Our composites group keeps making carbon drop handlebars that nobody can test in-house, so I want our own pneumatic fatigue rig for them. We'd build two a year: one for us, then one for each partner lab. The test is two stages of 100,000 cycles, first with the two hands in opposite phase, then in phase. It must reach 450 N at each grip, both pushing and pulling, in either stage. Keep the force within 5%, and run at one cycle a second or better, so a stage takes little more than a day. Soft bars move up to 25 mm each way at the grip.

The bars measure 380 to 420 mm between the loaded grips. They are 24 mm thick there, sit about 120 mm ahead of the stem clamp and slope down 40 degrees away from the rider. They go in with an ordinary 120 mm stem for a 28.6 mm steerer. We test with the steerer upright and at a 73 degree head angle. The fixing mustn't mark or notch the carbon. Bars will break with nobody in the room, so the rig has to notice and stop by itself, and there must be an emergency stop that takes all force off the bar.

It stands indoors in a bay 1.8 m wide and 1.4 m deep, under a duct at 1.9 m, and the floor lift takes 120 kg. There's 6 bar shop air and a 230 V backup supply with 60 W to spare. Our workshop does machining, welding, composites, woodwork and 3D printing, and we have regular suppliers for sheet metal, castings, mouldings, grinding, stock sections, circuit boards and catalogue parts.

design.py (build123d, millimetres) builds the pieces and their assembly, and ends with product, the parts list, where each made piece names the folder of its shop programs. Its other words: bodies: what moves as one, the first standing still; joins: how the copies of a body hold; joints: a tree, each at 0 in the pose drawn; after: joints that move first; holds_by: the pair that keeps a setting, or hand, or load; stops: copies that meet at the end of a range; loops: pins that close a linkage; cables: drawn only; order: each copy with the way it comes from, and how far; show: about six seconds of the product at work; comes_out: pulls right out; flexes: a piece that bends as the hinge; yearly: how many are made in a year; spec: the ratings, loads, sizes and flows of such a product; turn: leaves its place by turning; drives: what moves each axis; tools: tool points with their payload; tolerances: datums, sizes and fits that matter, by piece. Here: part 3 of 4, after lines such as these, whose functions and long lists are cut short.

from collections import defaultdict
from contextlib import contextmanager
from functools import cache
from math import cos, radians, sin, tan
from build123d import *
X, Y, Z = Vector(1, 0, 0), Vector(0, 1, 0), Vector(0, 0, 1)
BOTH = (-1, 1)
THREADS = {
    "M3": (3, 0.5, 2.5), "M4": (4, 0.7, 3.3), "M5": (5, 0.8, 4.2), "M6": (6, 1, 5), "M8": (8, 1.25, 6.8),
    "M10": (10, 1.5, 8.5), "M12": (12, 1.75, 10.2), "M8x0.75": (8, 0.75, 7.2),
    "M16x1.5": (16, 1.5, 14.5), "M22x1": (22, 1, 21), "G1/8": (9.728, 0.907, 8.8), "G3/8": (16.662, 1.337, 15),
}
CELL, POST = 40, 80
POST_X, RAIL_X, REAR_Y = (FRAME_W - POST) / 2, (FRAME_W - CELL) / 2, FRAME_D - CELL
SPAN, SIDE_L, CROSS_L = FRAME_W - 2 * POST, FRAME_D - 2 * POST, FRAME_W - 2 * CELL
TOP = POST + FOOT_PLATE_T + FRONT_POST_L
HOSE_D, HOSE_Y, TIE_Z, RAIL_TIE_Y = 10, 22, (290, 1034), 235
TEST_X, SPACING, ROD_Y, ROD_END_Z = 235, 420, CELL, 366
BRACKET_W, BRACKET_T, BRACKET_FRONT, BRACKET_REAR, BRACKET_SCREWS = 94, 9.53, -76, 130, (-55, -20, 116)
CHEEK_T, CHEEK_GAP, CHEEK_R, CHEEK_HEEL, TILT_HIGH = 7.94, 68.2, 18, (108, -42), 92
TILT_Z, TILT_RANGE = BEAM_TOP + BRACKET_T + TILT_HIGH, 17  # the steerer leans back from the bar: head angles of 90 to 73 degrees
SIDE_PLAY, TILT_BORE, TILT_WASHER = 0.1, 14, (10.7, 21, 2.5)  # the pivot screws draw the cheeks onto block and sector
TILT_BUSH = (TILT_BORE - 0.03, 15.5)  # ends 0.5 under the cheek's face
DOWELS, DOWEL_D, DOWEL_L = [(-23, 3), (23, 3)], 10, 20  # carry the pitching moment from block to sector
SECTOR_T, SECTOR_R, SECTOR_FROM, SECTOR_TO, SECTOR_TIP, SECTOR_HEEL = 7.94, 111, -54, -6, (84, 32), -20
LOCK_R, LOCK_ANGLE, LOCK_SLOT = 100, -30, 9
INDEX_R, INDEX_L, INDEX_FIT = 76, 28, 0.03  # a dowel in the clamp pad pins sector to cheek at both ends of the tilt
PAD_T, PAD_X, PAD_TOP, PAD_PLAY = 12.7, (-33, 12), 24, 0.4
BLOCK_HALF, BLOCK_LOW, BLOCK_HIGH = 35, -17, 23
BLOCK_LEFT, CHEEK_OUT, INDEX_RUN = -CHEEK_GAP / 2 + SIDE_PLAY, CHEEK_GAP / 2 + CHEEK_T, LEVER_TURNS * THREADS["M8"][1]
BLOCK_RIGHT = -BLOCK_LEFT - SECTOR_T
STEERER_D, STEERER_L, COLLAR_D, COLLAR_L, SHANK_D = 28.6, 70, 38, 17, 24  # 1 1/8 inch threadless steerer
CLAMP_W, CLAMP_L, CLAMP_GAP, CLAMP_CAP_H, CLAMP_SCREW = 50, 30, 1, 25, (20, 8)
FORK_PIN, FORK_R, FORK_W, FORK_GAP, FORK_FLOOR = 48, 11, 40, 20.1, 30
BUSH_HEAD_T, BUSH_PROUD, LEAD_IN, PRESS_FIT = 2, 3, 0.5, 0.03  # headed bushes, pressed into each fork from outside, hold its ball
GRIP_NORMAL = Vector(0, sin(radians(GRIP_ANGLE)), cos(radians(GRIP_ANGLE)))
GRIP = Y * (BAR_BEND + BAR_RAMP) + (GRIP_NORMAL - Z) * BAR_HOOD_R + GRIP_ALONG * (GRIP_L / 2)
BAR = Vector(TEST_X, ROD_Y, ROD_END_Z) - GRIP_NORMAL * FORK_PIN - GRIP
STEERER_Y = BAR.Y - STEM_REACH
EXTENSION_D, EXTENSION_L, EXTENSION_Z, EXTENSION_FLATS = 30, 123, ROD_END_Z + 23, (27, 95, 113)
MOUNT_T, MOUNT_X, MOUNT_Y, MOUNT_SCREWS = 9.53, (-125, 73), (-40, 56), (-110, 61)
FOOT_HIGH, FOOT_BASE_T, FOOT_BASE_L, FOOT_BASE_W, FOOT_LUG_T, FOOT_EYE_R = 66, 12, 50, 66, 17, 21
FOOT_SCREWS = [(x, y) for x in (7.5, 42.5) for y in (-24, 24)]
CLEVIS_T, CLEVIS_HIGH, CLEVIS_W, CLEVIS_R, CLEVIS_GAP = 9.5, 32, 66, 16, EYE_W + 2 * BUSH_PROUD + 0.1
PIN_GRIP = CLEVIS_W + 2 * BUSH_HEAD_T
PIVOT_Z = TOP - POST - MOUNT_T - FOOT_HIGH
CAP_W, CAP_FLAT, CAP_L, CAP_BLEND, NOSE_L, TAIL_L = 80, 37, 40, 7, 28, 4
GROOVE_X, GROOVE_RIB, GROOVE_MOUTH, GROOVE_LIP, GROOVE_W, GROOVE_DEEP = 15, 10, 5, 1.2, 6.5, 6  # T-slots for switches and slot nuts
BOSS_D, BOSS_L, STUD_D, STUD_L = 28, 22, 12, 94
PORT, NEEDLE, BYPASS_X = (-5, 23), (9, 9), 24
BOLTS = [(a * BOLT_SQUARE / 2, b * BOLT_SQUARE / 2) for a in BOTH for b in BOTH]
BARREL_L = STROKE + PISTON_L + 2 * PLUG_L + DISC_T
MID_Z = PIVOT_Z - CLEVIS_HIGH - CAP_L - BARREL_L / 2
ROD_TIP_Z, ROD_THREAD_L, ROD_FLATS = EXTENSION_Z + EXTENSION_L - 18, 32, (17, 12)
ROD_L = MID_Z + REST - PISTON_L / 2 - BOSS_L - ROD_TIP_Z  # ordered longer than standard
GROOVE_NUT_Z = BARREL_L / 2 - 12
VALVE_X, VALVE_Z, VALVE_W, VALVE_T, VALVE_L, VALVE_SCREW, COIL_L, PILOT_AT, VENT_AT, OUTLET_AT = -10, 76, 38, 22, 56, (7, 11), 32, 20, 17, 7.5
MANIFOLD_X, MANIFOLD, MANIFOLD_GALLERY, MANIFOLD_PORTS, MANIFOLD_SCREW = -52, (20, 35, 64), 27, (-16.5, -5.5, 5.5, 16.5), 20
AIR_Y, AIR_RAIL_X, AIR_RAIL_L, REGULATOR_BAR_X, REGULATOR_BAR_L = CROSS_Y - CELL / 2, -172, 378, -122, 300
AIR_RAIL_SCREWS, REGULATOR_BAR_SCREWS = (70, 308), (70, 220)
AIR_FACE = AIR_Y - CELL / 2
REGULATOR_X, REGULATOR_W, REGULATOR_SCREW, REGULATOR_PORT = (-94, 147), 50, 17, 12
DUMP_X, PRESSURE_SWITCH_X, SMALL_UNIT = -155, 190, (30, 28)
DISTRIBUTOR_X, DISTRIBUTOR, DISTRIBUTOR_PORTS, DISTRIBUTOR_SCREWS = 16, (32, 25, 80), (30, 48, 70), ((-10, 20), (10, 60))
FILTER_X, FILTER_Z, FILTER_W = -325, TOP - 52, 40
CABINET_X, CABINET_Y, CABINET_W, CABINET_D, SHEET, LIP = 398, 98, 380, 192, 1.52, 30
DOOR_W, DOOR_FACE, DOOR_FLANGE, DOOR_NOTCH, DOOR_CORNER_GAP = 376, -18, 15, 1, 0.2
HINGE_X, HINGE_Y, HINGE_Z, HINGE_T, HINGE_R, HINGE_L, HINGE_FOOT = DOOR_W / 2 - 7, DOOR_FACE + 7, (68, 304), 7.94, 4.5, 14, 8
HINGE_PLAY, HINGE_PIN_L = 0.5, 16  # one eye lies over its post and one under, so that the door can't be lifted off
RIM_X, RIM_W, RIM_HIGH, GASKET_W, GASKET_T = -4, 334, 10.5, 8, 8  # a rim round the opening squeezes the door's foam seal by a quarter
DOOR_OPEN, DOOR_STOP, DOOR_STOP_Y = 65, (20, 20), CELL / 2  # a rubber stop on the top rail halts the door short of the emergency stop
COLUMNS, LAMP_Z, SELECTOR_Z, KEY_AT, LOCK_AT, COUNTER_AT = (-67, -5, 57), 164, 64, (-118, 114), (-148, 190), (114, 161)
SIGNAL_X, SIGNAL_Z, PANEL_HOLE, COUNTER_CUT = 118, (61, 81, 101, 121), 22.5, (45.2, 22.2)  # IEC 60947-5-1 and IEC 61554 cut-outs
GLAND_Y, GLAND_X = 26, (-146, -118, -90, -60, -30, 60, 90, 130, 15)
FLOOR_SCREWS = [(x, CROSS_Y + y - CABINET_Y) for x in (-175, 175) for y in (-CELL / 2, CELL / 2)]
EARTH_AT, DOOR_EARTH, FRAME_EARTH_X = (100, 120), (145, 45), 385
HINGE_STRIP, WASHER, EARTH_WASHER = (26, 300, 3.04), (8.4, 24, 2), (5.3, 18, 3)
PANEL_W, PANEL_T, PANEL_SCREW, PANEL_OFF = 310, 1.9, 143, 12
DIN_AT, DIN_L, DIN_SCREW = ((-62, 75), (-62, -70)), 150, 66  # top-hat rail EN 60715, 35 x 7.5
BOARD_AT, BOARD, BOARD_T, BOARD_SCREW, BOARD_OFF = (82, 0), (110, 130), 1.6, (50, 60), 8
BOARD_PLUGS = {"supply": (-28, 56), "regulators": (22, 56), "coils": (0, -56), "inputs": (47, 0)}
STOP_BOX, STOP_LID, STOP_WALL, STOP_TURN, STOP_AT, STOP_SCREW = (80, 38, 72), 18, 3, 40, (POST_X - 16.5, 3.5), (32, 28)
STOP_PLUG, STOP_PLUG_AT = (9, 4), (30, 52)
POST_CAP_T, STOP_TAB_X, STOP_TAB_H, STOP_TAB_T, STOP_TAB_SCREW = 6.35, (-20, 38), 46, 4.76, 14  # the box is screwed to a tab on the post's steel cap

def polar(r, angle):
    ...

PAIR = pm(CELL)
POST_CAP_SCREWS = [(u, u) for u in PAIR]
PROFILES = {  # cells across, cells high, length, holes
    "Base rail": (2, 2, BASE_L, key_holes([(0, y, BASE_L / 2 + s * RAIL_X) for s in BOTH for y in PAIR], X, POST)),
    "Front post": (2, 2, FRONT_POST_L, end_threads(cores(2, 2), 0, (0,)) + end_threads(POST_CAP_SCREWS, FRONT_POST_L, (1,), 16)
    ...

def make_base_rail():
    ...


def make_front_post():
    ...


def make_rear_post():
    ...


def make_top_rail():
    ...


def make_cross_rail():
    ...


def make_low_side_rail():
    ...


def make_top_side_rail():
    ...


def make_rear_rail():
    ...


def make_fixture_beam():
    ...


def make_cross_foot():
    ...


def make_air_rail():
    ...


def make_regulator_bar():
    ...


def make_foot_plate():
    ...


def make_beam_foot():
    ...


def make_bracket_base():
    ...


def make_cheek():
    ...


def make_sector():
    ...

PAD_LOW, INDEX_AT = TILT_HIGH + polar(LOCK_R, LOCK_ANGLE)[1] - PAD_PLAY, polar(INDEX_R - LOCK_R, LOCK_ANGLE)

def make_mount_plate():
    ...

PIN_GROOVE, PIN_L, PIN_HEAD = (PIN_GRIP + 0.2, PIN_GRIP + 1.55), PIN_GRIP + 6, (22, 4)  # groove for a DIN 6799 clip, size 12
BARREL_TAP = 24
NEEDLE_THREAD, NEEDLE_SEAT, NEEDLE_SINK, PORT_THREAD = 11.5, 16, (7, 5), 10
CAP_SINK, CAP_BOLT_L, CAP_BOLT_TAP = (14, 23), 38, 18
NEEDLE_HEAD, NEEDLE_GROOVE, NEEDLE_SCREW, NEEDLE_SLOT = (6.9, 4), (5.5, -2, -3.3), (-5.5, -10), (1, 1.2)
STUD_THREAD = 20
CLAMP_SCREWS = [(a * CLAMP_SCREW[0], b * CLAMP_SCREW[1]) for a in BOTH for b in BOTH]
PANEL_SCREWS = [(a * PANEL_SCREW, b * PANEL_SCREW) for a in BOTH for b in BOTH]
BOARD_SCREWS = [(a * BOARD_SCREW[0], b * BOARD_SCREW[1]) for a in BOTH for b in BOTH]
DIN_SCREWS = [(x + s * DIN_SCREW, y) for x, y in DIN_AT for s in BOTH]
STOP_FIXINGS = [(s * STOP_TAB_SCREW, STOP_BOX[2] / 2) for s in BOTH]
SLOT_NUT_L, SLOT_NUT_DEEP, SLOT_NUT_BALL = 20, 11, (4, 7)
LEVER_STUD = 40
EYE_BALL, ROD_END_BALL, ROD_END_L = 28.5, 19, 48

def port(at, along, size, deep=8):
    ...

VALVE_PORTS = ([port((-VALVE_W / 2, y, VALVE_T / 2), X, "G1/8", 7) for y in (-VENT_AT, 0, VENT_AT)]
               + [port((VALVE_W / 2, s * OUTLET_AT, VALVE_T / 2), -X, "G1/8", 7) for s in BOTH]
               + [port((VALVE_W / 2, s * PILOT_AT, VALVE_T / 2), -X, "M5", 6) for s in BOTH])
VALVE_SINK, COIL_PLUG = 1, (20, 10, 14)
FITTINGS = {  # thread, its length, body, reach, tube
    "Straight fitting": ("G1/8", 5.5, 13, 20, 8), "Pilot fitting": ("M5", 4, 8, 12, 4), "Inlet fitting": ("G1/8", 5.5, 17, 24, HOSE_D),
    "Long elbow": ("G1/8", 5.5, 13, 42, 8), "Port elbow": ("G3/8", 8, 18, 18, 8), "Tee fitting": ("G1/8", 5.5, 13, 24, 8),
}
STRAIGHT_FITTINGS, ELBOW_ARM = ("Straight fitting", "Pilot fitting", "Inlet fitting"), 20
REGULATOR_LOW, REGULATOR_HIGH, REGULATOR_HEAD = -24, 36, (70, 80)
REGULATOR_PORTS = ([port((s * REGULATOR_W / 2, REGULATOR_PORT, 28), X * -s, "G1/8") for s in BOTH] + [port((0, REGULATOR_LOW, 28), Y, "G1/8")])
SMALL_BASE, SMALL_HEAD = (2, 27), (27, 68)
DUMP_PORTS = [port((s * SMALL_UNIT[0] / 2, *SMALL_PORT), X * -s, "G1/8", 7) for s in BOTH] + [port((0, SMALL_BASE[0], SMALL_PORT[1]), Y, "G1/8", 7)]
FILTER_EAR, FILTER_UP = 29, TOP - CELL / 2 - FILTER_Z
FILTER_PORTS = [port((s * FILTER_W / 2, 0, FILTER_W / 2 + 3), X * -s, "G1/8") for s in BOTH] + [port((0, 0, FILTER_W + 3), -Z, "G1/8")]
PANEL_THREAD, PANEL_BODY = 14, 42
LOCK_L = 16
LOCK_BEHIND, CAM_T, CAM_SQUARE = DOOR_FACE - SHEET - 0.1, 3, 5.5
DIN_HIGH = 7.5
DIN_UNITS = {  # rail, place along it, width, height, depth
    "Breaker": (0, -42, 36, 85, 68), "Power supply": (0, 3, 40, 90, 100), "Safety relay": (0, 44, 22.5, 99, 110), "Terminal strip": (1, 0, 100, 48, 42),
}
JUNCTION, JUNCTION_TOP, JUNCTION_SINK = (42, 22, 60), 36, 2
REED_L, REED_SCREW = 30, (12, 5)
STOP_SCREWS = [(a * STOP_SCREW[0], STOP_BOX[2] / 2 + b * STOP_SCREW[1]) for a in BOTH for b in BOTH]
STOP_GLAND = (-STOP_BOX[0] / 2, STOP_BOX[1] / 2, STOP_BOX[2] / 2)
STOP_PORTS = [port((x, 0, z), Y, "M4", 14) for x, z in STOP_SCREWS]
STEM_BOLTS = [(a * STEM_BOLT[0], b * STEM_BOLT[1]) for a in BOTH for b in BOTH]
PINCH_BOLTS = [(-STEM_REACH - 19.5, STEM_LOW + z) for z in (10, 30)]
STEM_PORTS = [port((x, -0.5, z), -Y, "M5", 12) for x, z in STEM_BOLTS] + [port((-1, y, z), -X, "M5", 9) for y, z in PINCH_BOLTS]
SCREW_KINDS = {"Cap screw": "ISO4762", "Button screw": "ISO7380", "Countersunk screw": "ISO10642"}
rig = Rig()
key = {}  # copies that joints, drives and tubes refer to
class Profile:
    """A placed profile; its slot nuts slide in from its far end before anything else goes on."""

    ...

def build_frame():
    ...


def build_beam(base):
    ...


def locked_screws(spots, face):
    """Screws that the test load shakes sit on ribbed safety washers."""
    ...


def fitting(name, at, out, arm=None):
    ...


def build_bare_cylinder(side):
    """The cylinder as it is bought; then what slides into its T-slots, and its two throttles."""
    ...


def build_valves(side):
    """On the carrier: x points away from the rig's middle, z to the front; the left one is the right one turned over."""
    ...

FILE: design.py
def build_cylinder(side, top):
    hand, x = HANDS[side], TEST_X + side * SPACING / 2
    turn = X if side > 0 else Y  # the right pin runs fore and aft, the left one across
    with rig.on(f"{hand} carriage"):
        key["mount", side] = rig.put("Mount plate", (x, ROD_Y, TOP - POST - MOUNT_T), come=-Z)
        top.loose += top.slot_bars([(x + MOUNT_SCREWS[0], ROD_Y + v, TOP - POST) for v in PAIR], -Z)
        locked_screws([(x + u, ROD_Y + v, TOP - POST - MOUNT_T) for u in MOUNT_SCREWS for v in PAIR], -Z)
        with rig.at((x, ROD_Y, PIVOT_Z), Z, turn):
            with rig.group("clevis foot", -Z):
                foot = rig.put("Clevis foot")
                eye = rig.step([rig.place("Pivot bearing ring", z=Y), rig.place("Pivot bearing ball", z=Y, body=f"{hand} cylinder")], -Y)
                rig.joins.append([eye[0], foot, "press"])
            screws = [rig.place("Cap screw M8x20", (u, v, FOOT_HIGH - FOOT_BASE_T), -Z) for u, v in FOOT_SCREWS]
            rig.steps.append({"put": screws, "path": [[0, 0, -120], [0, -150, 0]]})
    with rig.on(f"{hand} cylinder"), rig.at((x, ROD_Y, 0)):
        with rig.group("cylinder", -Z, 45):
            build_bare_cylinder(side)
            with rig.at((0, 0, PIVOT_Z - CLEVIS_HIGH), Z, turn):
                with rig.group("clevis flange", Z):
                    flange = rig.put("Clevis flange")
                    for e in BOTH:
                        rig.put("Pivot spacer", (0, e * CLEVIS_W / 2, CLEVIS_HIGH), Y * -e, come=Y * e, travel=30, join=(flange, "press"))
                rig.screws("Cap screw M8x25", [(u, v, CLEVIS_T) for u, v in BOLTS], Z)
            with rig.at((0, CAP_W / 2, MID_Z + GROOVE_NUT_Z), Y, -X):
                rig.put("Junction box")
                rig.screws("Cap screw M4x25", [(s * GROOVE_X, 0, JUNCTION[1] - JUNCTION_SINK) for s in BOTH], Z)
            with rig.at((0, -CAP_W / 2, MID_Z), -Y, X * side):
                build_valves(side)
            with rig.on(f"{hand} rod"):
                rig.put("Thin nut M16x1.5", (0, 0, EXTENSION_Z + EXTENSION_L), come=-Z, travel=30)
                rig.put("Rod extension", (0, 0, EXTENSION_Z), come=-Z, travel=25)
                with rig.group("rod end", -Z, 30):
                    rig.step([rig.place("Rod end", (0, 0, ROD_END_Z)), rig.place("Rod end ball", (0, 0, ROD_END_Z), X, body=f"{hand} bar")], Z)
                    rig.put("Thin nut M10", (0, 0, EXTENSION_Z), -Z, come=Z, travel=35)
        with rig.at((0, 0, PIVOT_Z), Z, turn):
            rig.put("Pivot pin", (0, -PIN_GRIP / 2, 0), Y, come=-Y)
            rig.put("Retaining clip", (0, PIN_GROOVE[0] - PIN_GRIP / 2, 0), Y, -Z, come=Z, travel=20)


def build_specimen(beam):
    grips = {s: (BAR + GRIP + X * (s * SPACING / 2), GRIP_NORMAL) for s in BOTH}
    for s in BOTH:
        with rig.on(f"{HANDS[s]} bar"), rig.at(*grips[s]):
            with rig.group("clamp fork", -Z, 30):
                fork = rig.put("Clamp fork")
                for e in BOTH:
                    rig.put("Ball spacer", (e * FORK_W / 2, 0, FORK_PIN), X * -e, come=X * e, travel=20, join=(fork, "press"))
                rig.put("Clamp liner", come=-Z, travel=20, join=(fork, "glue"))
            rig.screws("Cap screw M10x60", [(-FORK_W / 2 - BUSH_HEAD_T, 0, FORK_PIN)], -X)
            rig.put("Lock nut M10", (FORK_W / 2 + BUSH_HEAD_T, 0, FORK_PIN), X, travel=22)
    halves = [rig.place(f"Handlebar {HANDS[s]}", BAR, body=f"{HANDS[s]} bar") for s in BOTH]
    rig.step(halves + [rig.place("Handlebar middle", BAR, X, body="steerer")], -GRIP_NORMAL, 20)
    for s in BOTH:
        with rig.on(f"{HANDS[s]} bar"), rig.at(*grips[s]):
            with rig.group("clamp cap", -Z, 16):
                cap = rig.put("Clamp cap")
                rig.put("Clamp liner", z=-Z, come=Z, travel=20, join=(cap, "glue"))
            rig.screws("Cap screw M5x35", [(x, y, -CLAMP_CAP_H) for x, y in CLAMP_SCREWS], -Z)  # 3 Nm each
    with rig.on("bracket"), rig.group("stem bracket", -Y, 220), rig.at((TEST_X, STEERER_Y, TILT_Z)):
        plate = rig.put("Bracket base", (0, 0, -TILT_HIGH - BRACKET_T))
        # Each cheek is fillet welded all round, over a spacer: a leg of CHEEK_WELD inside, 3.5 outside and round both ends
        for s, x in zip(BOTH, (-CHEEK_OUT, CHEEK_GAP / 2)):
            key["cheek", s] = rig.put("Cheek", (x, 0, 0), X, Y, come=Z, join=(plate, "weld"))
        rig.step(beam.slot_bars([(x, BRACKET_SCREWS[0], -TILT_HIGH - BRACKET_T) for x in PAIR], Z), -Z)
        locked_screws([(x, y, -TILT_HIGH) for x in PAIR for y in BRACKET_SCREWS], Z)
        with rig.on("steerer"):
            with rig.group("steerer block", Z, 100):
                holder = rig.put("Steerer block")
                dowels = [rig.put("Sector dowel", (BLOCK_RIGHT + SECTOR_T - DOWEL_L, *at), X, join=(holder, "press")) for at in DOWELS]
                key["sector"] = rig.put("Sector", (BLOCK_RIGHT, 0, 0), X, Y)
                rig.joins += [[key["sector"], dowel, "press"] for dowel in dowels]
                steerer = rig.put("Dummy steerer", (0, 0, BLOCK_HIGH))
                for z in (BLOCK_LOW, BLOCK_LOW - SHANK_D / 2):  # locked against each other
                    rig.put("Thin nut M24x1.5", (0, 0, z), -Z)
            for s in BOTH:
                rig.put("Tilt bush", (s * (BLOCK_RIGHT + TILT_BUSH[1]), 0, 0), X * -s, come=X * s, travel=20)
                with rig.on(f"{HANDS[s]} pivot screw"), rig.group("pivot screw", X * s, 35), rig.at((s * CHEEK_OUT, 0, 0), X * s, Y):
                    rig.put("Button screw M10x30", (0, 0, TILT_WASHER[2]))
                    key["pivot washer", s] = rig.put("Pivot washer", come=-Z, travel=35)
        lock = Vector(0, *polar(LOCK_R, LOCK_ANGLE))
        with rig.on("pad"), rig.group("clamp pad", None, path=[[-INDEX_RUN, 0, 0], [0, 0, 120]]), rig.at(lock + X * (BLOCK_RIGHT - PAD_T), X, Y):
            key["pad"] = rig.put("Clamp pad")
            key["index"] = rig.put("Index dowel", (*INDEX_AT, 0), join=(key["pad"], "press"))
        with rig.on("lever"):
            key["lever"] = rig.put("Clamp lever", lock + X * CHEEK_OUT, X, Y, travel=LEVER_STUD + 3)
        with rig.on("steerer"), rig.at(BAR - Vector(TEST_X, STEERER_Y, TILT_Z)):
            rig.put("Stem", join=(steerer, "clamp"))
            rig.screws("Cap screw M5x16", [(8, y, z) for y, z in PINCH_BOLTS], X)
    with rig.on("steerer"), rig.at(BAR):
        rig.put("Stem plate", come=Y, travel=25)
        rig.screws("Cap screw M5x16", [(x, 8, z) for x, z in STEM_BOLTS], Y)
    with rig.on("beam"):
        beam.cap("End cap 80x80", 0)


def build_air(top, cross):
    cross.carry([(AIR_RAIL_X + x, AIR_Y, TOP) for x in AIR_RAIL_SCREWS])
    with rig.group("air rail", -X, 330):
        rail = Profile("Air rail", (AIR_RAIL_X, AIR_Y, TOP + CELL), X, Y)
    rail.carry([(REGULATOR_BAR_X + x, AIR_Y, TOP + POST) for x in REGULATOR_BAR_SCREWS])
    with rig.group("regulator bar", -X, 240):
        bar = Profile("Regulator bar", (REGULATOR_BAR_X, AIR_Y, TOP + POST + CELL / 2), X, Y)
    for side, x in zip(BOTH, REGULATOR_X):
        at = Vector(x, AIR_FACE, TOP + POST + CELL / 2)
        with rig.group("regulator", -Y), rig.at(at, -Y):
            rig.step([rig.place("Regulator"), rig.place("Regulator head", (0, REGULATOR_HIGH, 0))], Z)
            inlet, outlet, vent = (p[0] for p in REGULATOR_PORTS)
            key["regulator in", side] = fitting("Straight fitting", inlet, -X)
            key["regulator out", side] = fitting("Tee fitting", outlet, X, Vector(0, 0.6, -0.8) * -1)
            fitting("Silencer", vent, -Y)
        bar.bolt("Cap screw M5x60", [at + X * (s * REGULATOR_SCREW) for s in BOTH], -Y, REGULATOR_W)
    for name, x in (("Dump valve", DUMP_X), ("Pressure switch", PRESSURE_SWITCH_X)):
        with rig.group("air unit", -Y, 25), rig.at((x, AIR_FACE, TOP), -Y):
            rig.step([rig.place(name), rig.place(name + " head")], Z)
            key[name, "in"] = fitting("Straight fitting", DUMP_PORTS[0][0], -X)
            if name == "Dump valve":
                key[name, "out"] = fitting("Straight fitting", DUMP_PORTS[1][0], X)
                fitting("Silencer", DUMP_PORTS[2][0], -Y)
        rail.bolt("Cap screw M5x35", [(x, AIR_FACE, TOP + CELL / 2)], -Y, SMALL_UNIT[1] - 3)
    with rig.group("distributor", -Y, 25), rig.at((DISTRIBUTOR_X, AIR_FACE, TOP), -Y):
        rig.put("Distributor")
        fitting("Blanking plug", (0, 0, DISTRIBUTOR[1] / 2), -Y)
        for s in BOTH:
            key["distributor", s] = [fitting("Straight fitting", (s * DISTRIBUTOR[0] / 2, y, DISTRIBUTOR[1] / 2), X * s) for y in DISTRIBUTOR_PORTS]
    rail.bolt("Cap screw M5x35", [(DISTRIBUTOR_X + x, AIR_FACE, TOP + z) for x, z in DISTRIBUTOR_SCREWS], -Y, DISTRIBUTOR[1])
    with rig.group("filter", -Y), rig.at((FILTER_X, 0, FILTER_Z), -Y):
        middle = FILTER_W / 2 + 3
        rig.step([rig.place("Filter regulator"), rig.place("Filter knob", (0, 20, middle), Y, body="filter knob"), rig.place("Filter bowl", (0, -36, middle), -Y)], Z)
        for s, (at, *_) in zip(BOTH, FILTER_PORTS):
            key["filter", s] = fitting("Inlet fitting" if s < 0 else "Straight fitting", at, X * s)
        fitting("Gauge", FILTER_PORTS[2][0], Z)
    top.bolt("Button screw M5x12", [(FILTER_X + s * FILTER_EAR, 0, TOP - CELL / 2) for s in BOTH], -Y, 3)


def panel_device(names, at, x=X, wall=SHEET, nut="Fixing ring M22", bodies=()):
    """Goes through a wall from the front and is held by its ring from behind."""
    copies = rig.step([rig.place(name, at, -Y, x, body) for name, body in zip(names, (None, *bodies))], -Y, 50)
    rig.put(nut, Vector(at) + Y * wall, Y, travel=45)
    return copies[0]


def build_door():
    door = rig.put("Door", (0, DOOR_FACE, CABINET_W / 2), Y)
    for z in (HINGE_Z[0] - HINGE_T - HINGE_PLAY, HINGE_Z[1] + HINGE_T):
        rig.put("Hinge eye", (HINGE_X, HINGE_Y, z), come=Y, join=(door, "weld"))
    rig.put("Door stud", stud := (DOOR_EARTH[0], DOOR_FACE + SHEET, DOOR_EARTH[1]), Y, join=(door, "weld"))
    rig.put("Nut M5", stud, Y)
    key["seal"] = rig.put("Door seal", (RIM_X, DOOR_FACE + SHEET, CABINET_W / 2), Y, join=(door, "glue"))
    for x in COLUMNS[::2]:
        panel_device(["Lamp"], (x, DOOR_FACE, LAMP_Z))
    panel_device(["Potentiometer", "Set-point knob"], (COLUMNS[1], DOOR_FACE, LAMP_Z), bodies=["set-point knob"])
    for x, body in zip(COLUMNS, SELECTORS):
        panel_device(["Selector", "Selector grip"], (x, DOOR_FACE, SELECTOR_Z), Vector(1, 0, 0.6), bodies=[body])
    panel_device(["Double key", "Start key", "Halt key"], (KEY_AT[0], DOOR_FACE, KEY_AT[1]), bodies=["start key", "halt key"])
    for z in SIGNAL_Z:
        panel_device(["Signal lamp"], (SIGNAL_X, DOOR_FACE, z), nut="Lamp nut")
    rig.put("Counter", (COUNTER_AT[0], DOOR_FACE, COUNTER_AT[1]), -Y, join=(door, "snap"))
    lock = Vector(LOCK_AT[0], DOOR_FACE, LOCK_AT[1])
    panel_device(["Lock housing", "Lock insert"], lock, bodies=["lock"])
    with rig.on("lock"):
        rig.put("Lock cam", lock - Y * LOCK_BEHIND, -Y, come=Y)
        rig.screws("Button screw M4x10", [lock + Y * (CAM_T - LOCK_BEHIND)], Y)


def build_panel():
    panel = rig.put("Mounting panel")
    for x, y in BOARD_SCREWS:
        rig.put("Standoff M3x8", (BOARD_AT[0] + x, BOARD_AT[1] + y, 0), come=-Z, join=(panel, "press"))
    for x, y in DIN_SCREWS:
        rig.put("Clinch nut", (x, y, 0), -Z, join=(panel, "press"))
    rig.put("Controller board", (*BOARD_AT, BOARD_OFF))
    rig.screws("Button screw M3x6", [(BOARD_AT[0] + x, BOARD_AT[1] + y, BOARD_OFF + BOARD_T) for x, y in BOARD_SCREWS], Z)
    rails = [rig.put("Mounting rail", (x, y, PANEL_T)) for x, y in DIN_AT]
    rig.screws("Button screw M4x6", [(x, y, PANEL_T + 1) for x, y in DIN_SCREWS], Z)
    for name, (k, along, *_) in DIN_UNITS.items():
        rig.put(name, (DIN_AT[k][0] + along, DIN_AT[k][1], PANEL_T), travel=15, join=(rails[k], "snap"))

def build_cabinet(top, cross):
    with rig.at((CABINET_X, CABINET_Y, TOP)):
        with rig.group("cabinet", Z):
            shell = rig.put("Cabinet shell")
            rig.put("Hinge strip", (CABINET_W / 2 - LIP + HINGE_STRIP[0] / 2, SHEET, CABINET_W / 2), Y, come=Z, travel=CABINET_W, join=(shell, "weld"))
            floor = rig.put("Cabinet floor", come=-Z, join=(shell, "weld"))  # floor, roof and rim are seam welded all round
            rig.put("Cabinet roof", (0, 0, CABINET_W), -Z, -X, come=Z, join=(shell, "weld"))
            posts = [rig.put("Hinge post", (HINGE_X, HINGE_Y, z), come=-Y, join=(shell, "weld")) for z in HINGE_Z]
            for s in BOTH:
                key["rim"] = rig.put("Cabinet rim", (RIM_X, 0, CABINET_W / 2), -Y, X * -s, join=(shell, "weld"))
            for x, z in PANEL_SCREWS:
                rig.put("Standoff M5x12", (x, CABINET_D, CABINET_W / 2 + z), -Y, come=Y, join=(shell, "press"))
            rig.put("Earth stud", (*EARTH_AT, 0), come=-Z, join=(floor, "press"))
            rig.through_door([rig.place("Nut M5", (*EARTH_AT, SHEET))], LIP + 5)
            rig.step([rig.place("Gland", (x, GLAND_Y, 0), -Z) for x in GLAND_X], -Z)
            rig.through_door([rig.place("Thin nut M12x1.5", (x, GLAND_Y, SHEET)) for x in GLAND_X], LIP + 5)
        cross.nuts([(x, y, 0) for x, y in FLOOR_SCREWS], Z)
        for name, z in (("Large washer", SHEET), ("Button screw M8x12", SHEET + WASHER[2])):
            for s in BOTH:
                rig.through_door([rig.place(name, (x, y, z)) for x, y in FLOOR_SCREWS if x * s > 0], LIP + 15, -s * CELL)
        with rig.at((0, CABINET_D - PANEL_OFF, CABINET_W / 2), -Y):
            with rig.group("mounting panel", Z, 220):
                build_panel()
            rig.screws("Button screw M5x12", [(x, y, PANEL_T) for x, y in PANEL_SCREWS], Z)
        with rig.on("door"), rig.group("door", None, path=[[14, 0, 0], [0, -80, 0]]):
            build_door()
        for post, z, way in zip(posts, (HINGE_Z[0] + HINGE_T, HINGE_Z[1]), (-Z, Z)):
            rig.put("Hinge pin", (HINGE_X, HINGE_Y, z), way, join=(post, "press"))
    hinge, swing = Vector(CABINET_X + HINGE_X, CABINET_Y + HINGE_Y), radians(DOOR_OPEN)
    clear = HINGE_Y - DOOR_FACE + DOOR_STOP[0] / 2
    at = (hinge.X + (clear - (hinge.Y - DOOR_STOP_Y) * cos(swing)) / sin(swing), DOOR_STOP_Y, TOP)
    top.nuts([at], Z)
    rig.put("Door stop", at, travel=12)


STOP_PLANE = Plane((*STOP_AT, TOP + POST_CAP_T), Vector(*polar(1, STOP_TURN)), Z)
STOP_FRONT = (0, -STOP_LID, STOP_BOX[2] / 2)


def build_stop():
    with rig.group("post cap", Z):
        cap = rig.put("Post cap", (POST_X, CELL, TOP))
        with rig.at(STOP_PLANE.origin, Z, STOP_PLANE.x_dir):
            rig.put("Stop tab", (0, STOP_BOX[1] + STOP_TAB_T, 0), -Y, come=Z, join=(cap, "weld"))  # fillet weld, behind
    rig.screws("Countersunk screw M8x20", [(POST_X + x, CELL + y, TOP + POST_CAP_T) for x, y in POST_CAP_SCREWS], Z)
    with rig.at(STOP_PLANE.origin, Z, STOP_PLANE.x_dir):
        with rig.group("stop box", -Y, 40):
            box = rig.put("Stop box")
            fitting("Gland", STOP_GLAND, -X)
            rig.steps.append({"put": [rig.place("Thin nut M12x1.5", Vector(STOP_GLAND) + X * STOP_WALL, X)], "path": [list(rig.way(X * 14)), list(rig.way(Y * -40))]})
            rig.put("Blind plug", (STOP_GLAND[0], *STOP_PLUG_AT), -X, travel=10, join=(box, "press"))
        with rig.from_afar(STOP_BOX[1]):
            rig.screws("Button screw M4x10", [(x, STOP_BOX[1] - STOP_WALL, z) for x, z in STOP_FIXINGS], -Y)
        with rig.group("stop lid", -Y, 40):
            rig.put("Stop lid")
            panel_device(["Stop switch", "Stop button"], STOP_FRONT, wall=STOP_WALL, bodies=["stop button"])
        rig.screws("Cap screw M4x25", [(x, 4 - STOP_LID, z) for x, z in STOP_SCREWS], -Y)


HANDS, SELECTORS = {-1: "left", 1: "right"}, ("left selector", "phase selector", "right selector")
CAPS = ("Front cap", "Rear cap")
PLUG_AT = Vector(720, 420, 18.5)


def build():
    base, top, cross = build_frame()
    with rig.on("beam"):
        beam = build_beam(base)
    for side in BOTH:
        build_cylinder(side, top)
    build_specimen(beam)
    build_air(top, cross)
    build_cabinet(top, cross)
    build_stop()
    rig.put("Mains plug", PLUG_AT, Y, Z, come=Z)


build()


# ---------------------------------------------------------------- tubes and cables

CABINET = Vector(CABINET_X, CABINET_Y, TOP)
BLUE, GREY_SHEATH, EARTH = "#1a8fd8 plastic", "#a8a8a4 plastic", "#9ab820 plastic"
GAP_Y = (POST + AIR_FACE) / 2  # tubes and cables drop between the top rail and the cross rail
CABLES = []


def run(d, finish, start, *middle):
    """A tube or cable from (body, point, way out) over (body, point) or (body, point, way) to (body, point, way out)."""
    *middle, (body, at, out) = middle
    stations = [start, *middle, (body, at, out * -1)]
    through = []
    for k, (body, at, *way) in enumerate(stations):
        here = Vector(at)
        way = way[0] if way else (here - Vector(stations[k - 1][1])).normalized() + (Vector(stations[k + 1][1]) - here).normalized()
        through.append([body, [round(v, 1) for v in here], [round(v, 3) for v in Vector(way).normalized()]])
    CABLES.append({"d": d, "finish": finish, "through": through})


def mouth(copy, body="frame", end=1):
    name, plane = copy.rpartition("-")[0], rig.where(copy)
    centre = plane.origin + plane.z_dir * FITTINGS[name][3]
    if name in STRAIGHT_FITTINGS:
        return body, centre, plane.z_dir
    return body, centre + plane.x_dir * (ELBOW_ARM * end), plane.x_dir * end


def fixed(*points):
    return [("frame", p) for p in points]


def on_cylinder(side, *points):
    """Points outward from the cylinder's axis, back from the frame's face and up from mid-stroke."""
    return [(f"{HANDS[side]} cylinder", Vector(TEST_X + side * (SPACING / 2 + u), y, MID_Z + v)) for u, y, v in points]


def terminal(unit, pole, row):
    """The mouth of a screw terminal on a rail-mounted unit; row 1 is the upper one."""
    plane, (_, _, wide, high, deep) = rig.where(unit + "-1"), DIN_UNITS[unit]
    return "frame", plane.from_local_coords(((pole - (wide // 8 - 1) / 2) * 7, row * 0.375 * high, DIN_HIGH + 0.7 * deep - 3)), -Y


def board_plug(name, shift=(0, 0)):
    x, y = BOARD_PLUGS[name]
    return "frame", rig.where("Controller board-1").from_local_coords((x + shift[0], y + shift[1], BOARD_T)), -Y


def into_cabinet(gland, pole):
    """Up through a gland and on to the lower row of the terminal strip."""
    at, end = CABINET + Vector(GLAND_X[gland], GLAND_Y, 0), terminal("Terminal strip", pole, -1)
    return [("frame", at - Z * 26, Z), ("frame", at + Z * 12, Z), ("frame", (at + end[1]) / 2 + Vector(0, -20, 22)), end]


# Tubes are push-in, and are cut anew for a spacing far from this one
def lay_tubes():
    low, high = [("frame", Vector(-SPAN / 2 + HOSE_D / 2, HOSE_Y, z), Z) for z in TIE_Z]
    run(HOSE_D, BLUE, ("frame", (-900, -60, 5), X), *fixed((-770, -22, 8), (-690, -18, 36), (-612, -16, 140), (-584, -9, 232)), low,
        *fixed((-594, 46, 440), (-594, 44, 640), (-594, 24, 860)), high, *fixed((-562, -10, 1066), (-528, -14, 1134), (-474, -18, 1208), (-425, -23, 1231)), mouth(key["filter", -1]))
    run(8, BLUE, mouth(key["filter", 1]), *fixed((-200, -18, 1213), (-110, -5, 1180), (-62, 30, 1160), (-90, 68, 1122), (-180, 66, 1108), (-285, 70, 1135), (-335, 100, 1200),
        (-325, 112, 1280), (-270, 120, 1314)), mouth(key["Dump valve", "in"]))
    left, right = key["distributor", -1], key["distributor", 1]
    run(8, BLUE, mouth(key["Dump valve", "out"]), mouth(left[0]))
    run(8, BLUE, mouth(right[0]), mouth(key["Pressure switch", "in"]))
    run(8, BLUE, mouth(left[2]), *fixed((-70, 100, 1346), (-125, 88, 1346), (-178, 96, 1362), (-186, 108, 1390)), mouth(key["regulator in", -1]))
    run(8, BLUE, mouth(right[2]), *fixed((80, 118, 1378), (45, 125, 1440), (14, 122, 1492), (40, 105, 1514), (60, 98, 1470), (66, 104, 1418)), mouth(key["regulator in", 1]))
    body = {s: f"{HANDS[s]} cylinder" for s in BOTH}
    run(8, BLUE, mouth(left[1]), *fixed((-62, 112, 1318), (-72, GAP_Y, 1262), (-10, GAP_Y, 1222), (110, GAP_Y, 1205), (168, 70, 1140), (160, 5, 1102)),
        *on_cylinder(-1, (-90, -36, 150), (-60, -42, 100)), mouth(key["manifold", -1], body[-1]))
    run(8, BLUE, mouth(right[1]), *fixed((100, 108, 1325), (128, 96, 1270), (170, 104, 1214), (258, 104, 1178), (312, 70, 1135)),
        *on_cylinder(1, (-85, -10, 160), (-58, -40, 112)), mouth(key["manifold", 1], body[1]))
    # The left regulator sets the push of both cylinders, over their upper valves; the right one sets the pull, over the lower valves
    feeds = {
        (-1, 1): fixed((-42, 93, 1330), (-25, 93, 1255), (72, 92, 1234), (116, 88, 1194), (112, 35, 1125)),
        (1, 1): fixed((-45, 142, 1445), (-38, 108, 1468), (-30, 86, 1420), (-20, 90, 1310), (20, 112, 1270), (110, 130, 1266), (200, 128, 1260), (250, 96, 1240), (305, 90, 1185), (352, 50, 1125)),
        (-1, -1): fixed((196, 89, 1335), (198, 88, 1262), (172, 88, 1222), (140, 86, 1180), (130, 25, 1080)),
        (1, -1): fixed((194, 142, 1445), (190, 108, 1468), (184, 84, 1420), (174, 86, 1330), (188, 100, 1250), (280, 104, 1190), (338, 85, 1120), (350, 35, 1040)),
    }
    for (side, up), route in feeds.items():
        last = on_cylinder(side, (-72, -8, 135)) if up > 0 else on_cylinder(side, (-86, 2, 50), (-76, -12, -15))
        run(8, BLUE, mouth(key["regulator out", -up], end=-side), *route, *last, mouth(key["feed", side, up], body[side]))
        run(8, BLUE, mouth(key["work", side, up], body[side]), mouth(key["port", side, up], body[side]))
    for side in BOTH:
        pilots = [(end, s) for end in BOTH for s in BOTH]
        for (end, s), port_at, feed in zip(pilots, MANIFOLD_PORTS, key["pilot feeds", side]):
            a, b, bow = side * port_at, side * (end * VALVE_Z + s * PILOT_AT), 62 if end == s else 50
            run(4, BLUE, mouth(feed, body[side]), *on_cylinder(side, (20, -35, a + 0.04 * b), (bow, -33, (a + b) / 2), (bow - 12, -26, a + 0.93 * (b - a))),
                mouth(key["pilot", side, end, s], body[side]))


# Electrics
# Mains rail: 230 V 6 A from the plug, over the terminal strip and the two-pole breaker to the power supply; earth goes to the stud in the cabinet's floor.
# Door and frame each have an earth wire of their own; the mounting panel is earthed by the terminal strip's foot.
# 24 V 2.5 A rail, from the power supply: controller board (0.1 A), safety relay, left blue lamp.
# Safe 24 V rail, behind the safety relay: eight valve coils (42 mA each), both regulators (0.17 A each), dump valve (83 mA), right blue lamp, four signal lamps.
# 5 V 0.1 A rail, made on the board: microcontroller, selectors, set-point knob, reed switches, pressure switch.
# Valve coils: eight transistors on the board (0.5 A each), over the terminal strip, each cylinder's grey cable and its junction box.
# Regulators: each has a 0 to 10 V output of the board and returns its actual pressure to an input, over its own cable. The knob asks for a force of up to 500 N;
# the controller allows for the two piston areas and the rod's weight (450 N is 0.137 MPa down and 0.169 MPa up), and stops if a pressure strays 5 %.
# It adds the seals' friction and each regulator's error from a stored table, calibrated in push and pull against a reference load cell before first use and after each change of seals.
# Reed switches: in the cylinders' cables, to a board input. Pressure switch: its own cable, to a board input.
# Selectors, knob and counter: the door loom, to the board's input plug.
# Signal lamps: each beside the coil that fills one chamber. Blue lamps: across the two 24 V rails.
# Emergency stop: the black cable, in the safety relay's two channels. With the safe rail dead, the valves' springs open all four chambers to exhaust
# and the dump valve vents the supply. The green key resets the relay, the black one drops it; air comes back softly, and the run stays off
# from the moment that the pressure switch opens until the selectors are turned off and on.
def lay_cables():
    for side in BOTH:
        body, back = f"{HANDS[side]} cylinder", ROD_Y + CAP_W / 2 + JUNCTION[1] / 2
        top = GROOVE_NUT_Z + JUNCTION_TOP
        routes = {(1, 1): [(45, -14, 146), (66, 12, 166), (62, 52, 168), (50, 84, 148)], (1, -1): [(36, -14, 14), (53, 0, 22), (55, 30, 45), (54, 70, 95)],
                  (-1, 1): [(36, -14, -8), (52, 0, -4), (51, 38, 15), (52, 76, 80)], (-1, -1): [(32, -15, -138), (42, -30, -110), (74, -24, -75), (66, 30, -10), (56, 80, 70)]}
        for k, ((up, s), route) in enumerate(routes.items()):
            plug = rig.where(key["coil", side, up, s]).from_local_coords((0, COIL_PLUG[1] / 2, 0)) + X * (side * COIL_PLUG[0] / 2)
            run(3, GREY_SHEATH, (body, plug, X * side), *on_cylinder(side, *route), (*on_cylinder(side, (JUNCTION[0] / 2, back, top - 10 - 13 * k))[0], X * side))
        for s in BOTH:
            for lead, colour in zip(BOTH, ("#6a3a1a plastic", "#203c90 plastic")):
                switch = rig.where(key["reed", side, s]).origin + Z * (lead * 9)
                box = Vector(switch.X - 4 - 9 * (1 - s), back - 6 * lead, MID_Z + top - JUNCTION[2])
                run(1.4, colour, (body, switch, Y), (body, Vector(box.X + 2, box.Y, switch.Z + 9)), (body, box, -Z))
        if side < 0:
            run(6, GREY_SHEATH, (*on_cylinder(side, (6, back + 3, top - JUNCTION[2]))[0], -Z), *on_cylinder(side, (0, 102, -30), (-35, 100, -120)),
                *fixed((135, 98, 783), (240, 98, 825), (296, 102, 937), (322, 115, 1050), (356, 124, 1170)), *into_cabinet(4, 4))
        else:
            run(6, GREY_SHEATH, (*on_cylinder(side, (6, back + 3, top - JUNCTION[2]))[0], -Z), *on_cylinder(side, (0, 100, -60)),
                *fixed((466, 104, 822), (488, 108, 875), (488, 118, 1150)), *into_cabinet(6, 6))
    for k, x in enumerate(REGULATOR_X):
        plug = Vector(x - 14, AIR_FACE - 23, TOP + POST + CELL / 2 + REGULATOR_HIGH + REGULATOR_HEAD[1] + 8)
        down = fixed((x - 52, 112, 1485), (x - 66 - 30 * (1 - k), 98, 1400), (x - 50 - 45 * (1 - k), 96, 1290))
        along = fixed((-120, 118, 1232), (60, 126, 1236), (205, 126, 1228)) if k == 0 else fixed((150, 118, 1226), (235, 130, 1216))
        run(5, GREY_SHEATH, ("frame", plug, -X), *down, *along, *into_cabinet(k, k))
    for k, x in ((2, DUMP_X), (3, PRESSURE_SWITCH_X)):
        top = Vector(x, AIR_FACE - SMALL_UNIT[1], TOP + SMALL_HEAD[1] - 8)
        along = fixed((-90, 130, 1222), (100, 133, 1216), (265, 132, 1212)) if k == 2 else fixed((215, 118, 1212), (300, 120, 1204))
        run(4, GREY_SHEATH, ("frame", top, -Y), *fixed((x - 4, 98, 1322), (x - 12, 114, 1258)), *along, *into_cabinet(k, k))
    gland, out = STOP_PLANE.from_local_coords(STOP_GLAND), -STOP_PLANE.x_dir
    run(6, "black rubber", ("frame", gland - out * 30, out), ("frame", gland + out * 24, out),
        *fixed((544, -29, 1302), (535, -22, 1262), (532, -12, 1205), (535, 4, 1162), (536, 50, 1146), (530, 108, 1186)), *into_cabinet(7, 8))
    run(6, GREY_SHEATH, ("frame", PLUG_AT, -Y), *fixed((716, 350, 30), (690, 260, 100), (610, 165, 165), (520, 132, 187), (478, 130, 260), (453, 130, 450), (447, 130, 700),
        (460, 130, 1000), (458, 126, 1180)), *into_cabinet(5, 11))

    def link(d, colour, a, b, bow=45):
        run(d, colour, a, ("frame", (a[1] + b[1]) / 2 - Y * bow), b)
    link(5, "black plastic", terminal("Terminal strip", 11, 1), terminal("Breaker", 1, -1), 55)
    link(5, "black plastic", terminal("Breaker", 2, 1), terminal("Power supply", 2, 1), 40)
    link(4, "#203c90 plastic", terminal("Power supply", 2, -1), terminal("Safety relay", 0, -1), 25)
    link(4, "#203c90 plastic", terminal("Safety relay", 1, -1), terminal("Terminal strip", 8, 1), 55)
    run(4, "#203c90 plastic", terminal("Safety relay", 1, 1), *fixed(CABINET + Vector(12, 66, 298), CABINET + Vector(48, 110, 262)), board_plug("supply"))
    link(4, "#203c90 plastic", terminal("Power supply", 0, -1), terminal("Terminal strip", 0, 1), 30)
    link(4, "#203c90 plastic", terminal("Safety relay", 1, -1), terminal("Terminal strip", 2, 1), 75)
    for pole, name in ((4, "coils"), (6, "coils"), (1, "regulators")):
        link(5, "#203c90 plastic", terminal("Terminal strip", pole, 1), board_plug(name), 70)
    link(4, "#203c90 plastic", terminal("Terminal strip", 3, 1), board_plug("inputs", (0, -14)), 80)
    run(3, EARTH, terminal("Terminal strip", 10, -1), *fixed(CABINET + Vector(15, 105, 80), CABINET + Vector(70, 108, 25)),
        ("frame", CABINET + Vector(EARTH_AT[0] - 4, EARTH_AT[1], SHEET + 3), -X))
    run(3, EARTH, ("door", CABINET + Vector(DOOR_EARTH[0] - 4, DOOR_FACE + SHEET + 5, DOOR_EARTH[1]), Y), ("door", CABINET + Vector(138, 30, 60)),
        *fixed(CABINET + Vector(150, 70, 75), CABINET + Vector(60, 90, 165)), terminal("Terminal strip", 10, 1))
    run(3.5, EARTH, ("frame", rig.where(key["frame earth"]).origin + Vector(8, 0, -EARTH_WASHER[2] - 1), X), *fixed((406, 140, 1192), (413, 125, 1215)), *into_cabinet(8, 10))
    live, safe, ground, coils = (terminal("Terminal strip", pole, 1) for pole in (0, 2, 9, 5))
    inputs = [board_plug("inputs", (0, 3.81 * k - 4)) for k in range(5)]
    devices = [  # place on the door, depth behind it, and where the two leads go
        ((COLUMNS[0], LAMP_Z), PANEL_BODY, ground, live), ((COLUMNS[2], LAMP_Z), PANEL_BODY, ground, safe),
        (KEY_AT, PANEL_BODY, live, terminal("Safety relay", 0, 1)),
        *[(at, PANEL_BODY, ground, pin) for at, pin in zip([(COLUMNS[1], LAMP_Z), COUNTER_AT, *[(x, SELECTOR_Z) for x in COLUMNS]], inputs)],
        *[((SIGNAL_X, z), 22, coils, safe) for z in SIGNAL_Z],
    ]
    for k, ((x, z), deep, *ends) in enumerate(devices):
        for s, colour, end in zip(BOTH, ("white plastic", "#203c90 plastic"), ends):
            lane, apart = 190 + 1.8 * k + 13 * s, s * (6 if deep == PANEL_BODY else 2.2)
            across = fixed(CABINET + Vector(120, 66 + 4 * s, lane - 45), Vector(end[1].X + 12, CABINET_Y + 58 + 4 * s, end[1].Z + 6 + k)) * (end not in inputs)
            run(1.6, colour, ("door", CABINET + Vector(x, DOOR_FACE + deep, z + apart), Y), ("door", CABINET + Vector(x + 14, 40, z + apart + 0.15 * (lane - z))),
                ("door", CABINET + Vector(146, 42, lane), X), ("frame", CABINET + Vector(172, 85, lane - 40), Y), *across, end)


lay_tubes()
lay_cables()


# ---------------------------------------------------------------- pieces

def thread(size, male, start, end):
    return {"male": male, "d": THREADS[size][0], "pitch": THREADS[size][1], "from": list(Vector(start)), "to": list(Vector(end))}


def port_threads(ports):
    return [thread(size, False, at, Vector(at) + along * deep) for at, along, size, deep in ports]


def stub(size, length):
    return [thread(size, True, (0, 0, 0), (0, 0, -length))]


def made(name, material, finish, **more):
    return {name: {"folder": name.lower().replace(" ", "_"), "material": material, "finish": finish, **more}}


def bought(name, what, finish=None, material=None, grams=None, **more):
    given = {"finish": finish, "material": material, "grams": grams, **more}
    return {name: {"bought": what, **{k: v for k, v in given.items() if v}}}


EXTRUDED, MACHINED, STEEL, PLATE = "aluminium 6063-T6", "aluminium 6061-T6", "mild steel S235", "steel DC01"
GREY, BLACK, DARK = "#c4c3b2 paint", "black plastic", "blackened steel"
VALVE = "5/3 solenoid valve G1/8, spring-centred with its outlets open to exhaust, external pilot, two coils 24 V 1 W with lamp plugs"
CYLINDER = "double-acting profile cylinder ISO 15552, 63 x 200, adjustable cushions, magnetic piston, lengthened rod, 1 MPa"
REGULATOR = "proportional pressure regulator G1/8, 0 to 0.6 MPa, set point and actual value 0 to 10 V, 24 V 4 W"
FILTER = "filter regulator G1/8, 1 MPa, with bowl and bracket"
DUMP, SWITCH = "3/2 soft-start and dump valve G1/8, spring return, 24 V 2 W", "pressure switch G1/8, 1 MPa, 24 V"
HANDLEBAR, KEYS = "carbon drop handlebar 420 mm, 26.0 mm clamp", "double push button 22 mm, start and stop, 24 V"
EYE, ROD_END = "spherical plain bearing 16 x 32 x 21, ISO 12240-1 K", "rod end with spherical plain bearing, M10 male, ISO 12240-4 K"
LOCK, MUSHROOM = "quarter-turn lock 22 mm, double bit", "emergency stop switch 22 mm, latching, two break contacts 24 V"
POTENTIOMETER, SELECTOR = "potentiometer 22 mm, 10 kohm", "selector switch 22 mm, two positions, 24 V"
BARREL_THREAD = stub("M22x1", PANEL_THREAD)

PIECES = {}
for entry in [
    *[made(name, EXTRUDED, "aluminium") for name in PROFILES],
    made("Foot plate", STEEL, DARK), made("Beam foot", STEEL, "black paint"), made("Mount plate", STEEL, DARK),
    made("Bracket base", STEEL, "#77736c paint"), made("Cheek", STEEL, "#77736c paint"), made("Sector", "structural steel S355", DARK),
    made("Clamp pad", STEEL, DARK), made("Tilt bush", "alloy steel 42CrMo4", DARK), made("Ball spacer", "alloy steel 42CrMo4", "steel"),
    made("Slot bar", STEEL, "zinc steel"), made("Pivot spacer", "stainless steel 303", "stainless steel"),
    made("Steerer block", "steel C45", "zinc steel"), made("Dummy steerer", "alloy steel 42CrMo4", "steel"),
    made("Clevis foot", MACHINED, "aluminium"), made("Clevis flange", MACHINED, "aluminium"), made("Pivot pin", "stainless steel 303", "stainless steel"),
    made("Rod extension", "free-cutting steel 11SMnPb30", DARK, threads=port_threads([port((0, 0, EXTENSION_L), -Z, "M16x1.5", 24)])),
    made("Clamp fork", "steel C45", DARK), made("Clamp cap", MACHINED, "aluminium"), made("Clamp liner", "PA12", BLACK),
    made("Valve carrier", "aluminium 5052-H32", "aluminium"),
    made("Pilot manifold", MACHINED, "aluminium"), made("Distributor", MACHINED, "aluminium"),
    *[made(name, PLATE, GREY) for name in ("Cabinet shell", "Cabinet floor", "Cabinet roof", "Cabinet rim", "Door")],
    made("Hinge post", STEEL, GREY), made("Hinge eye", STEEL, GREY), made("Hinge strip", STEEL, GREY),
    made("Post cap", STEEL, "black paint"), made("Stop tab", STEEL, "black paint"),
    made("Mounting panel", "galvanised steel DX51D", "zinc steel"), made("Controller board", "FR4", "green plastic"),

    *[bought(name, f"{SCREW_KINDS[name.rpartition(' ')[0]]} {name.split()[-1]}") for name in rig.places if name.rpartition(" ")[0] in SCREW_KINDS],
    *[bought(name, {"Nut": "ISO4032", "Thin nut": "ISO4035", "Lock nut": "ISO7040"}[name.rpartition(" ")[0]] + " " + name.split()[-1])
      for name in rig.places if name.rpartition(" ")[0] in ("Nut", "Thin nut", "Lock nut")],
    bought("Retaining clip", "DIN6799 12"), bought("Hinge pin", f"ISO2338 4x{HINGE_PIN_L}"), bought("Clinch nut", "CLINCH M4"),
    bought("Gland", "GLAND M12", "light grey plastic"),
    bought("Standoff M3x8", "STANDOFF M3x8"), bought("Standoff M5x12", "STANDOFF M5x12"), bought("Earth stud", "STUD M5x12"),
    bought("Large washer", "large washer ISO 7093-1, 8.4 x 24 x 2", "zinc steel", "steel", 6),
    bought("Lock washer", "ribbed conical safety washer M8, heavy, 8.4 x 13 x 1.2", "zinc steel", "spring steel", 1),
    bought("Contact washer", "toothed earthing washer 5.3 x 18 x 3", "zinc steel", "steel", 5),
    bought("Door stud", "weld stud M5 x 12", "copper", "steel", 2, threads=[thread("M5", True, (0, 0, 0), (0, 0, 12))]),
    bought("Pivot washer", "wide wedge-lock washer pair M10, 10.7 x 21 x 2.5", "zinc steel", "steel", 5),
    *[bought(name, f"hardened dowel pin ISO 8734, {DOWEL_D} m6 x {length}", "steel", "bearing steel 100Cr6", grams)
      for name, length, grams in (("Sector dowel", DOWEL_L, 12), ("Index dowel", INDEX_L, 17))],
    bought("Cable tie", "cable tie 4.8 x 370", BLACK, "PA6", 2, flexible=True), bought("Rail tie", "cable tie 4.8 x 290", "white plastic", "PA6", 2, flexible=True),
    *[bought(f"Slot nut {size}", f"T-slot nut with spring ball, slot 8, {size}", "zinc steel", "steel", 14, threads=[thread(size, False, (0, 0, -1), (0, 0, -SLOT_NUT_DEEP))]) for size in ("M8", "M5")],
    bought("Double slot nut", "T-slot nut with spring ball, slot 8, two M8 at 40 mm", "zinc steel", "steel", 40, threads=[thread("M8", False, (x, 0, -1), (x, 0, -SLOT_NUT_DEEP)) for x in PAIR]),
    bought("Large gusset", "die-cast profile bracket 80 x 160 x 80, slot 8", "aluminium", "aluminium A380", 420),
    bought("Small gusset", "die-cast profile bracket 80 x 80 x 40, slot 8", "aluminium", "aluminium A380", 140),
    bought("Large gusset cover", "bracket cover cap 80 x 160 x 80", BLACK, "PA6", 40), bought("Small gusset cover", "bracket cover cap 80 x 80 x 40", BLACK, "PA6", 13),
    bought("End cap 80x80", "profile end cap 80 x 80", BLACK, "PA6", 28), bought("End cap 40x80", "profile end cap 40 x 80", BLACK, "PA6", 15),
    bought("Connector plate", "ribbed locking plate of a profile connector, slot 8, 18 x 18 x 2.5, captive on M8", "zinc steel", "steel", 5),
    bought("Clamp lever", f"adjustable clamping lever M8 x {LEVER_STUD}", "#f07818 paint", "zinc", 137, threads=stub("M8", LEVER_STUD)),
    bought("Pivot bearing ring", EYE, "steel", "steel", 35), bought("Pivot bearing ball", EYE, "chrome", "steel", 45),
    bought("Rod end", ROD_END, "zinc steel", "steel", 50, threads=[thread("M10", True, (0, 0, 17), (0, 0, ROD_END_L))]), bought("Rod end ball", ROD_END, "chrome", "steel", 15),
    bought("Barrel", CYLINDER, "aluminium", EXTRUDED, 1490,
           threads=port_threads([port((x, y, end * BARREL_L), Z * (1 - 2 * end), "M8", BARREL_TAP) for x, y in BOLTS for end in (0, 1)])),
    *[bought(name, CYLINDER, "aluminium", "aluminium A380", grams,
             threads=port_threads([port((CAP_FLAT, *PORT), -X, "G3/8", PORT_THREAD), port((CAP_FLAT, *NEEDLE), -X, "M6", NEEDLE_THREAD)]))
      for name, grams in zip(CAPS, (585, 535))],
    bought("Cap bolt", CYLINDER, "zinc steel", "steel", 33,
           threads=stub("M8", CAP_BOLT_L) + port_threads([port((0, 0, CAP_SINK[1] - 0.5), -Z, "M8", CAP_BOLT_TAP)])),
    bought("Cushion needle", CYLINDER, "brass", "brass", 3, threads=[thread("M6", True, (0, 0, NEEDLE_SCREW[0]), (0, 0, NEEDLE_SCREW[1]))]),
    bought("Piston rod", CYLINDER, "chrome", "steel C45", 950, threads=[thread("M16x1.5", True, (0, 0, 0), (0, 0, ROD_THREAD_L - 3)),
                                                                      thread("M12", True, (0, 0, ROD_L + STUD_L), (0, 0, ROD_L + STUD_L - STUD_THREAD))]),
    bought("Lock nut M12", CYLINDER, "zinc steel", "steel", 17, threads=port_threads([port((0, 0, 0), Z, "M12", 14)])),
    bought("Rod bush", CYLINDER, "bronze", "sintered bronze", 35), bought("Guide band", CYLINDER, "#d8cfae plastic", "PTFE", 6, flexible=True),
    bought("Piston", CYLINDER, "aluminium", MACHINED, 220), bought("Cushion boss", CYLINDER, "aluminium", MACHINED, 29),
    *[bought(name, CYLINDER, "#1f7a4d plastic", "TPU", grams) for name, grams in (("Rod seal", 4), ("Cushion seal", 3))],
    *[bought(name, CYLINDER, "black rubber", "rubber NBR", grams)
      for name, grams in (("Lip ring", 6), ("Cushion disc", 3), ("Magnet ring", 11), ("Cap O-ring", 0.8), ("Piston O-ring", 0.2), ("Needle O-ring", 0.02))],
    bought("Reed switch", "reed switch for cylinder T-slots, 24 V", BLACK, "PA6", 8, threads=port_threads([port((0, REED_SCREW[0], -0.2), -Z, "M3", GROOVE_DEEP - 0.6)])),
    bought("Set screw M3x5", "ISO4026 M3x5"),
    bought("Groove nut", "slot nut with spring ball for cylinder T-slots, M4", "zinc steel", "steel", 2, threads=port_threads([port((0, 0, -0.2), -Z, "M4", GROOVE_DEEP - 0.6)])),
    bought("Junction box", "sensor and valve junction box, 6 ways, 24 V", "grey plastic", "PA6", 70),
    bought("Valve", VALVE, "aluminium", "aluminium A380", 120, threads=port_threads(VALVE_PORTS)),
    bought("Valve coil", VALVE, BLACK, "PA6", 50), bought("Coil plug", VALVE, "#d8c060 plastic", "PC", 5),
    *[bought(name, f"push-in {name.lower()} {size} with sealing ring, for {tube} mm tube", "nickel" if "fitting" in name and "Tee" not in name else "#2a2624 plastic", "brass",
             round(body * (reach + length) / 30), threads=stub(size, length)) for name, (size, length, body, reach, tube) in FITTINGS.items() if name != "Port elbow"],
    bought("Port elbow", "one-way flow control valve G3/8 with sealing ring, exhaust throttled, push-in banjo for 8 mm tube", "#4a4644 plastic", "brass", 45,
           threads=stub(*FITTINGS["Port elbow"][:2])),
    bought("Blanking plug", "blanking plug G1/8 with sealing ring", "nickel", "brass", 6, threads=stub("G1/8", 5.5)),
    bought("Silencer", "sintered silencer G1/8", "bronze", "sintered bronze", 9, threads=stub("G1/8", 5.5)),
    bought("Regulator", REGULATOR, "aluminium", "aluminium A380", 380, threads=port_threads(REGULATOR_PORTS)), bought("Regulator head", REGULATOR, BLACK, "PA6", 260),
    bought("Dump valve", DUMP, BLACK, "PA6", 50, threads=port_threads(DUMP_PORTS)), bought("Dump valve head", DUMP, "#3c7a22 plastic", "PA6", 70),
    bought("Pressure switch", SWITCH, BLACK, "PA6", 50, threads=port_threads(DUMP_PORTS[:1])), bought("Pressure switch head", SWITCH, "#3c7a22 plastic", "PA6", 40),
    bought("Filter regulator", FILTER, "#2a7fc4 paint", "zinc", 240, threads=port_threads(FILTER_PORTS)),
    bought("Filter knob", FILTER, BLACK, "PA6", 30), bought("Filter bowl", FILTER, "clear", "PC", 20),
    bought("Gauge", "pressure gauge 40 mm, G1/8, 0 to 10 bar", BLACK, "ABS", 55, threads=stub("G1/8", 6)),
    bought("Lamp", "pilot lamp 22 mm, blue, 24 V 0.5 W", "#20b4f0 plastic", "PC", 25, threads=BARREL_THREAD),
    bought("Potentiometer", POTENTIOMETER, BLACK, "PA6", 30, threads=BARREL_THREAD), bought("Set-point knob", POTENTIOMETER, BLACK, "PA6", 5),
    bought("Selector", SELECTOR, BLACK, "PA6", 32, threads=BARREL_THREAD), bought("Selector grip", SELECTOR, BLACK, "PA6", 3),
    bought("Double key", KEYS, BLACK, "PA6", 45, threads=BARREL_THREAD), bought("Start key", KEYS, "#14805a plastic", "PA6", 3), bought("Halt key", KEYS, BLACK, "PA6", 4),
    bought("Signal lamp", "LED panel lamp 8 mm, red, 24 V", "#5a1418 plastic", "PC", 4, threads=stub("M8x0.75", 12)),
    bought("Counter", "self-powered pulse counter 48 x 24, eight digits, input 4 to 30 V", "#2c3038 plastic", "ABS", 50),
    bought("Fixing ring M22", "fixing ring M22 x 1", BLACK, "PA6", 3, threads=[thread("M22x1", False, (0, 0, 0), (0, 0, 6))]),
    bought("Lamp nut", "panel nut M8 x 0.75, 11 across flats", "nickel", "brass", 1, threads=[thread("M8x0.75", False, (0, 0, 0), (0, 0, 3))]),
    bought("Lock housing", LOCK, GREY, "zinc", 45, threads=stub("M22x1", LOCK_L)),
    bought("Lock insert", LOCK, "zinc steel", "zinc", 14, threads=port_threads([port((0, 0, LOCK_BEHIND - CAM_T + 0.3), Z, "M4", 11)])),
    bought("Lock cam", "ramped cam 24 mm for a quarter-turn latch", "zinc steel", "steel", 11),
    bought("Door seal", "self-adhesive closed-cell EPDM foam strip 8 x 8, laid as a ring", "black rubber", "foam", 12),
    bought("Door stop", "rubber buffer 20 x 20 with M8 stud", "black rubber", "rubber NR", 16, threads=stub("M8", 10)),
    bought("Mounting rail", "top-hat rail EN 60715, 35 x 7.5 x 150", "zinc steel", "steel", 52),
    bought("Breaker", "two-pole circuit breaker 230 V 6 A, rail mounted", "light grey plastic", "PA6", 220),
    bought("Power supply", "power supply 230 V to 24 V 2.5 A 60 W, rail mounted", "#3a5a8a plastic", "PC", 330),
    bought("Safety relay", "safety relay 24 V, two channels, manual reset, rail mounted", "yellow plastic", "PA6", 190),
    bought("Terminal strip", "double-deck terminal blocks, 38 poles and earth, rail mounted", "grey plastic", "PA6", 190),
    bought("Mains plug", "earthed mains plug 230 V 16 A, moulded on its cord", "light grey plastic", "PVC", 45),
    bought("Stop box", "push-button enclosure base 80 x 72", "#f2c80f plastic", "PC", 70, threads=port_threads(STOP_PORTS)),
    bought("Blind plug", "blind plug for a 6 mm hole", "grey plastic", "LDPE", 0.3),
    bought("Stop lid", "push-button enclosure lid 80 x 72, one hole", "#f2c80f plastic", "PC", 40),
    bought("Stop switch", MUSHROOM, BLACK, "PA6", 40, threads=BARREL_THREAD), bought("Stop button", MUSHROOM, "#a82030 plastic", "PA6", 15),
    *[bought(f"Handlebar {part}", HANDLEBAR, "#1c1a1a paint", "carbon fibre", grams, prop=True) for part, grams in (("left", 102), ("middle", 19), ("right", 102))],
    bought("Stem", "threadless stem 120 mm, 28.6 x 26.0", "black paint", "aluminium 7075-T6", 105, threads=port_threads(STEM_PORTS)),
    bought("Stem plate", "stem face plate 26.0, four bolts", "black paint", "aluminium 7075-T6", 15),
]:
    PIECES.update(entry)


def copies(name, shape):
    return [place * shape for place in rig.places[name]]


if __name__ == "__main__":
    assembly = Compound(children=[
        *copies("Base rail", make_base_rail()),  # Base rail
        *copies("Front post", make_front_post()),  # Front post
        *copies("Rear post", make_rear_post()),  # Rear post
        *copies("Top rail", make_top_rail()),  # Top rail
        *copies("Cross rail", make_cross_rail()),  # Cross rail
        *copies("Low side rail", make_low_side_rail()),  # Low side rail
        *copies("Top side rail", make_top_side_rail()),  # Top side rail
        *copies("Rear rail", make_rear_rail()),  # Rear rail
        *copies("Fixture beam", make_fixture_beam()),  # Fixture beam
        *copies("Cross foot", make_cross_foot()),  # Cross foot
        *copies("Air rail", make_air_rail()),  # Air rail
        *copies("Regulator bar", make_regulator_bar()),  # Regulator bar
        *copies("Foot plate", make_foot_plate()),  # Foot plate
        *copies("Beam foot", make_beam_foot()),  # Beam foot
        *copies("Mount plate", make_mount_plate()),  # Mount plate
        *copies("Bracket base", make_bracket_base()),  # Bracket base
        *copies("Cheek", make_cheek()),  # Cheek
        *copies("Sector", make_sector()),  # Sector
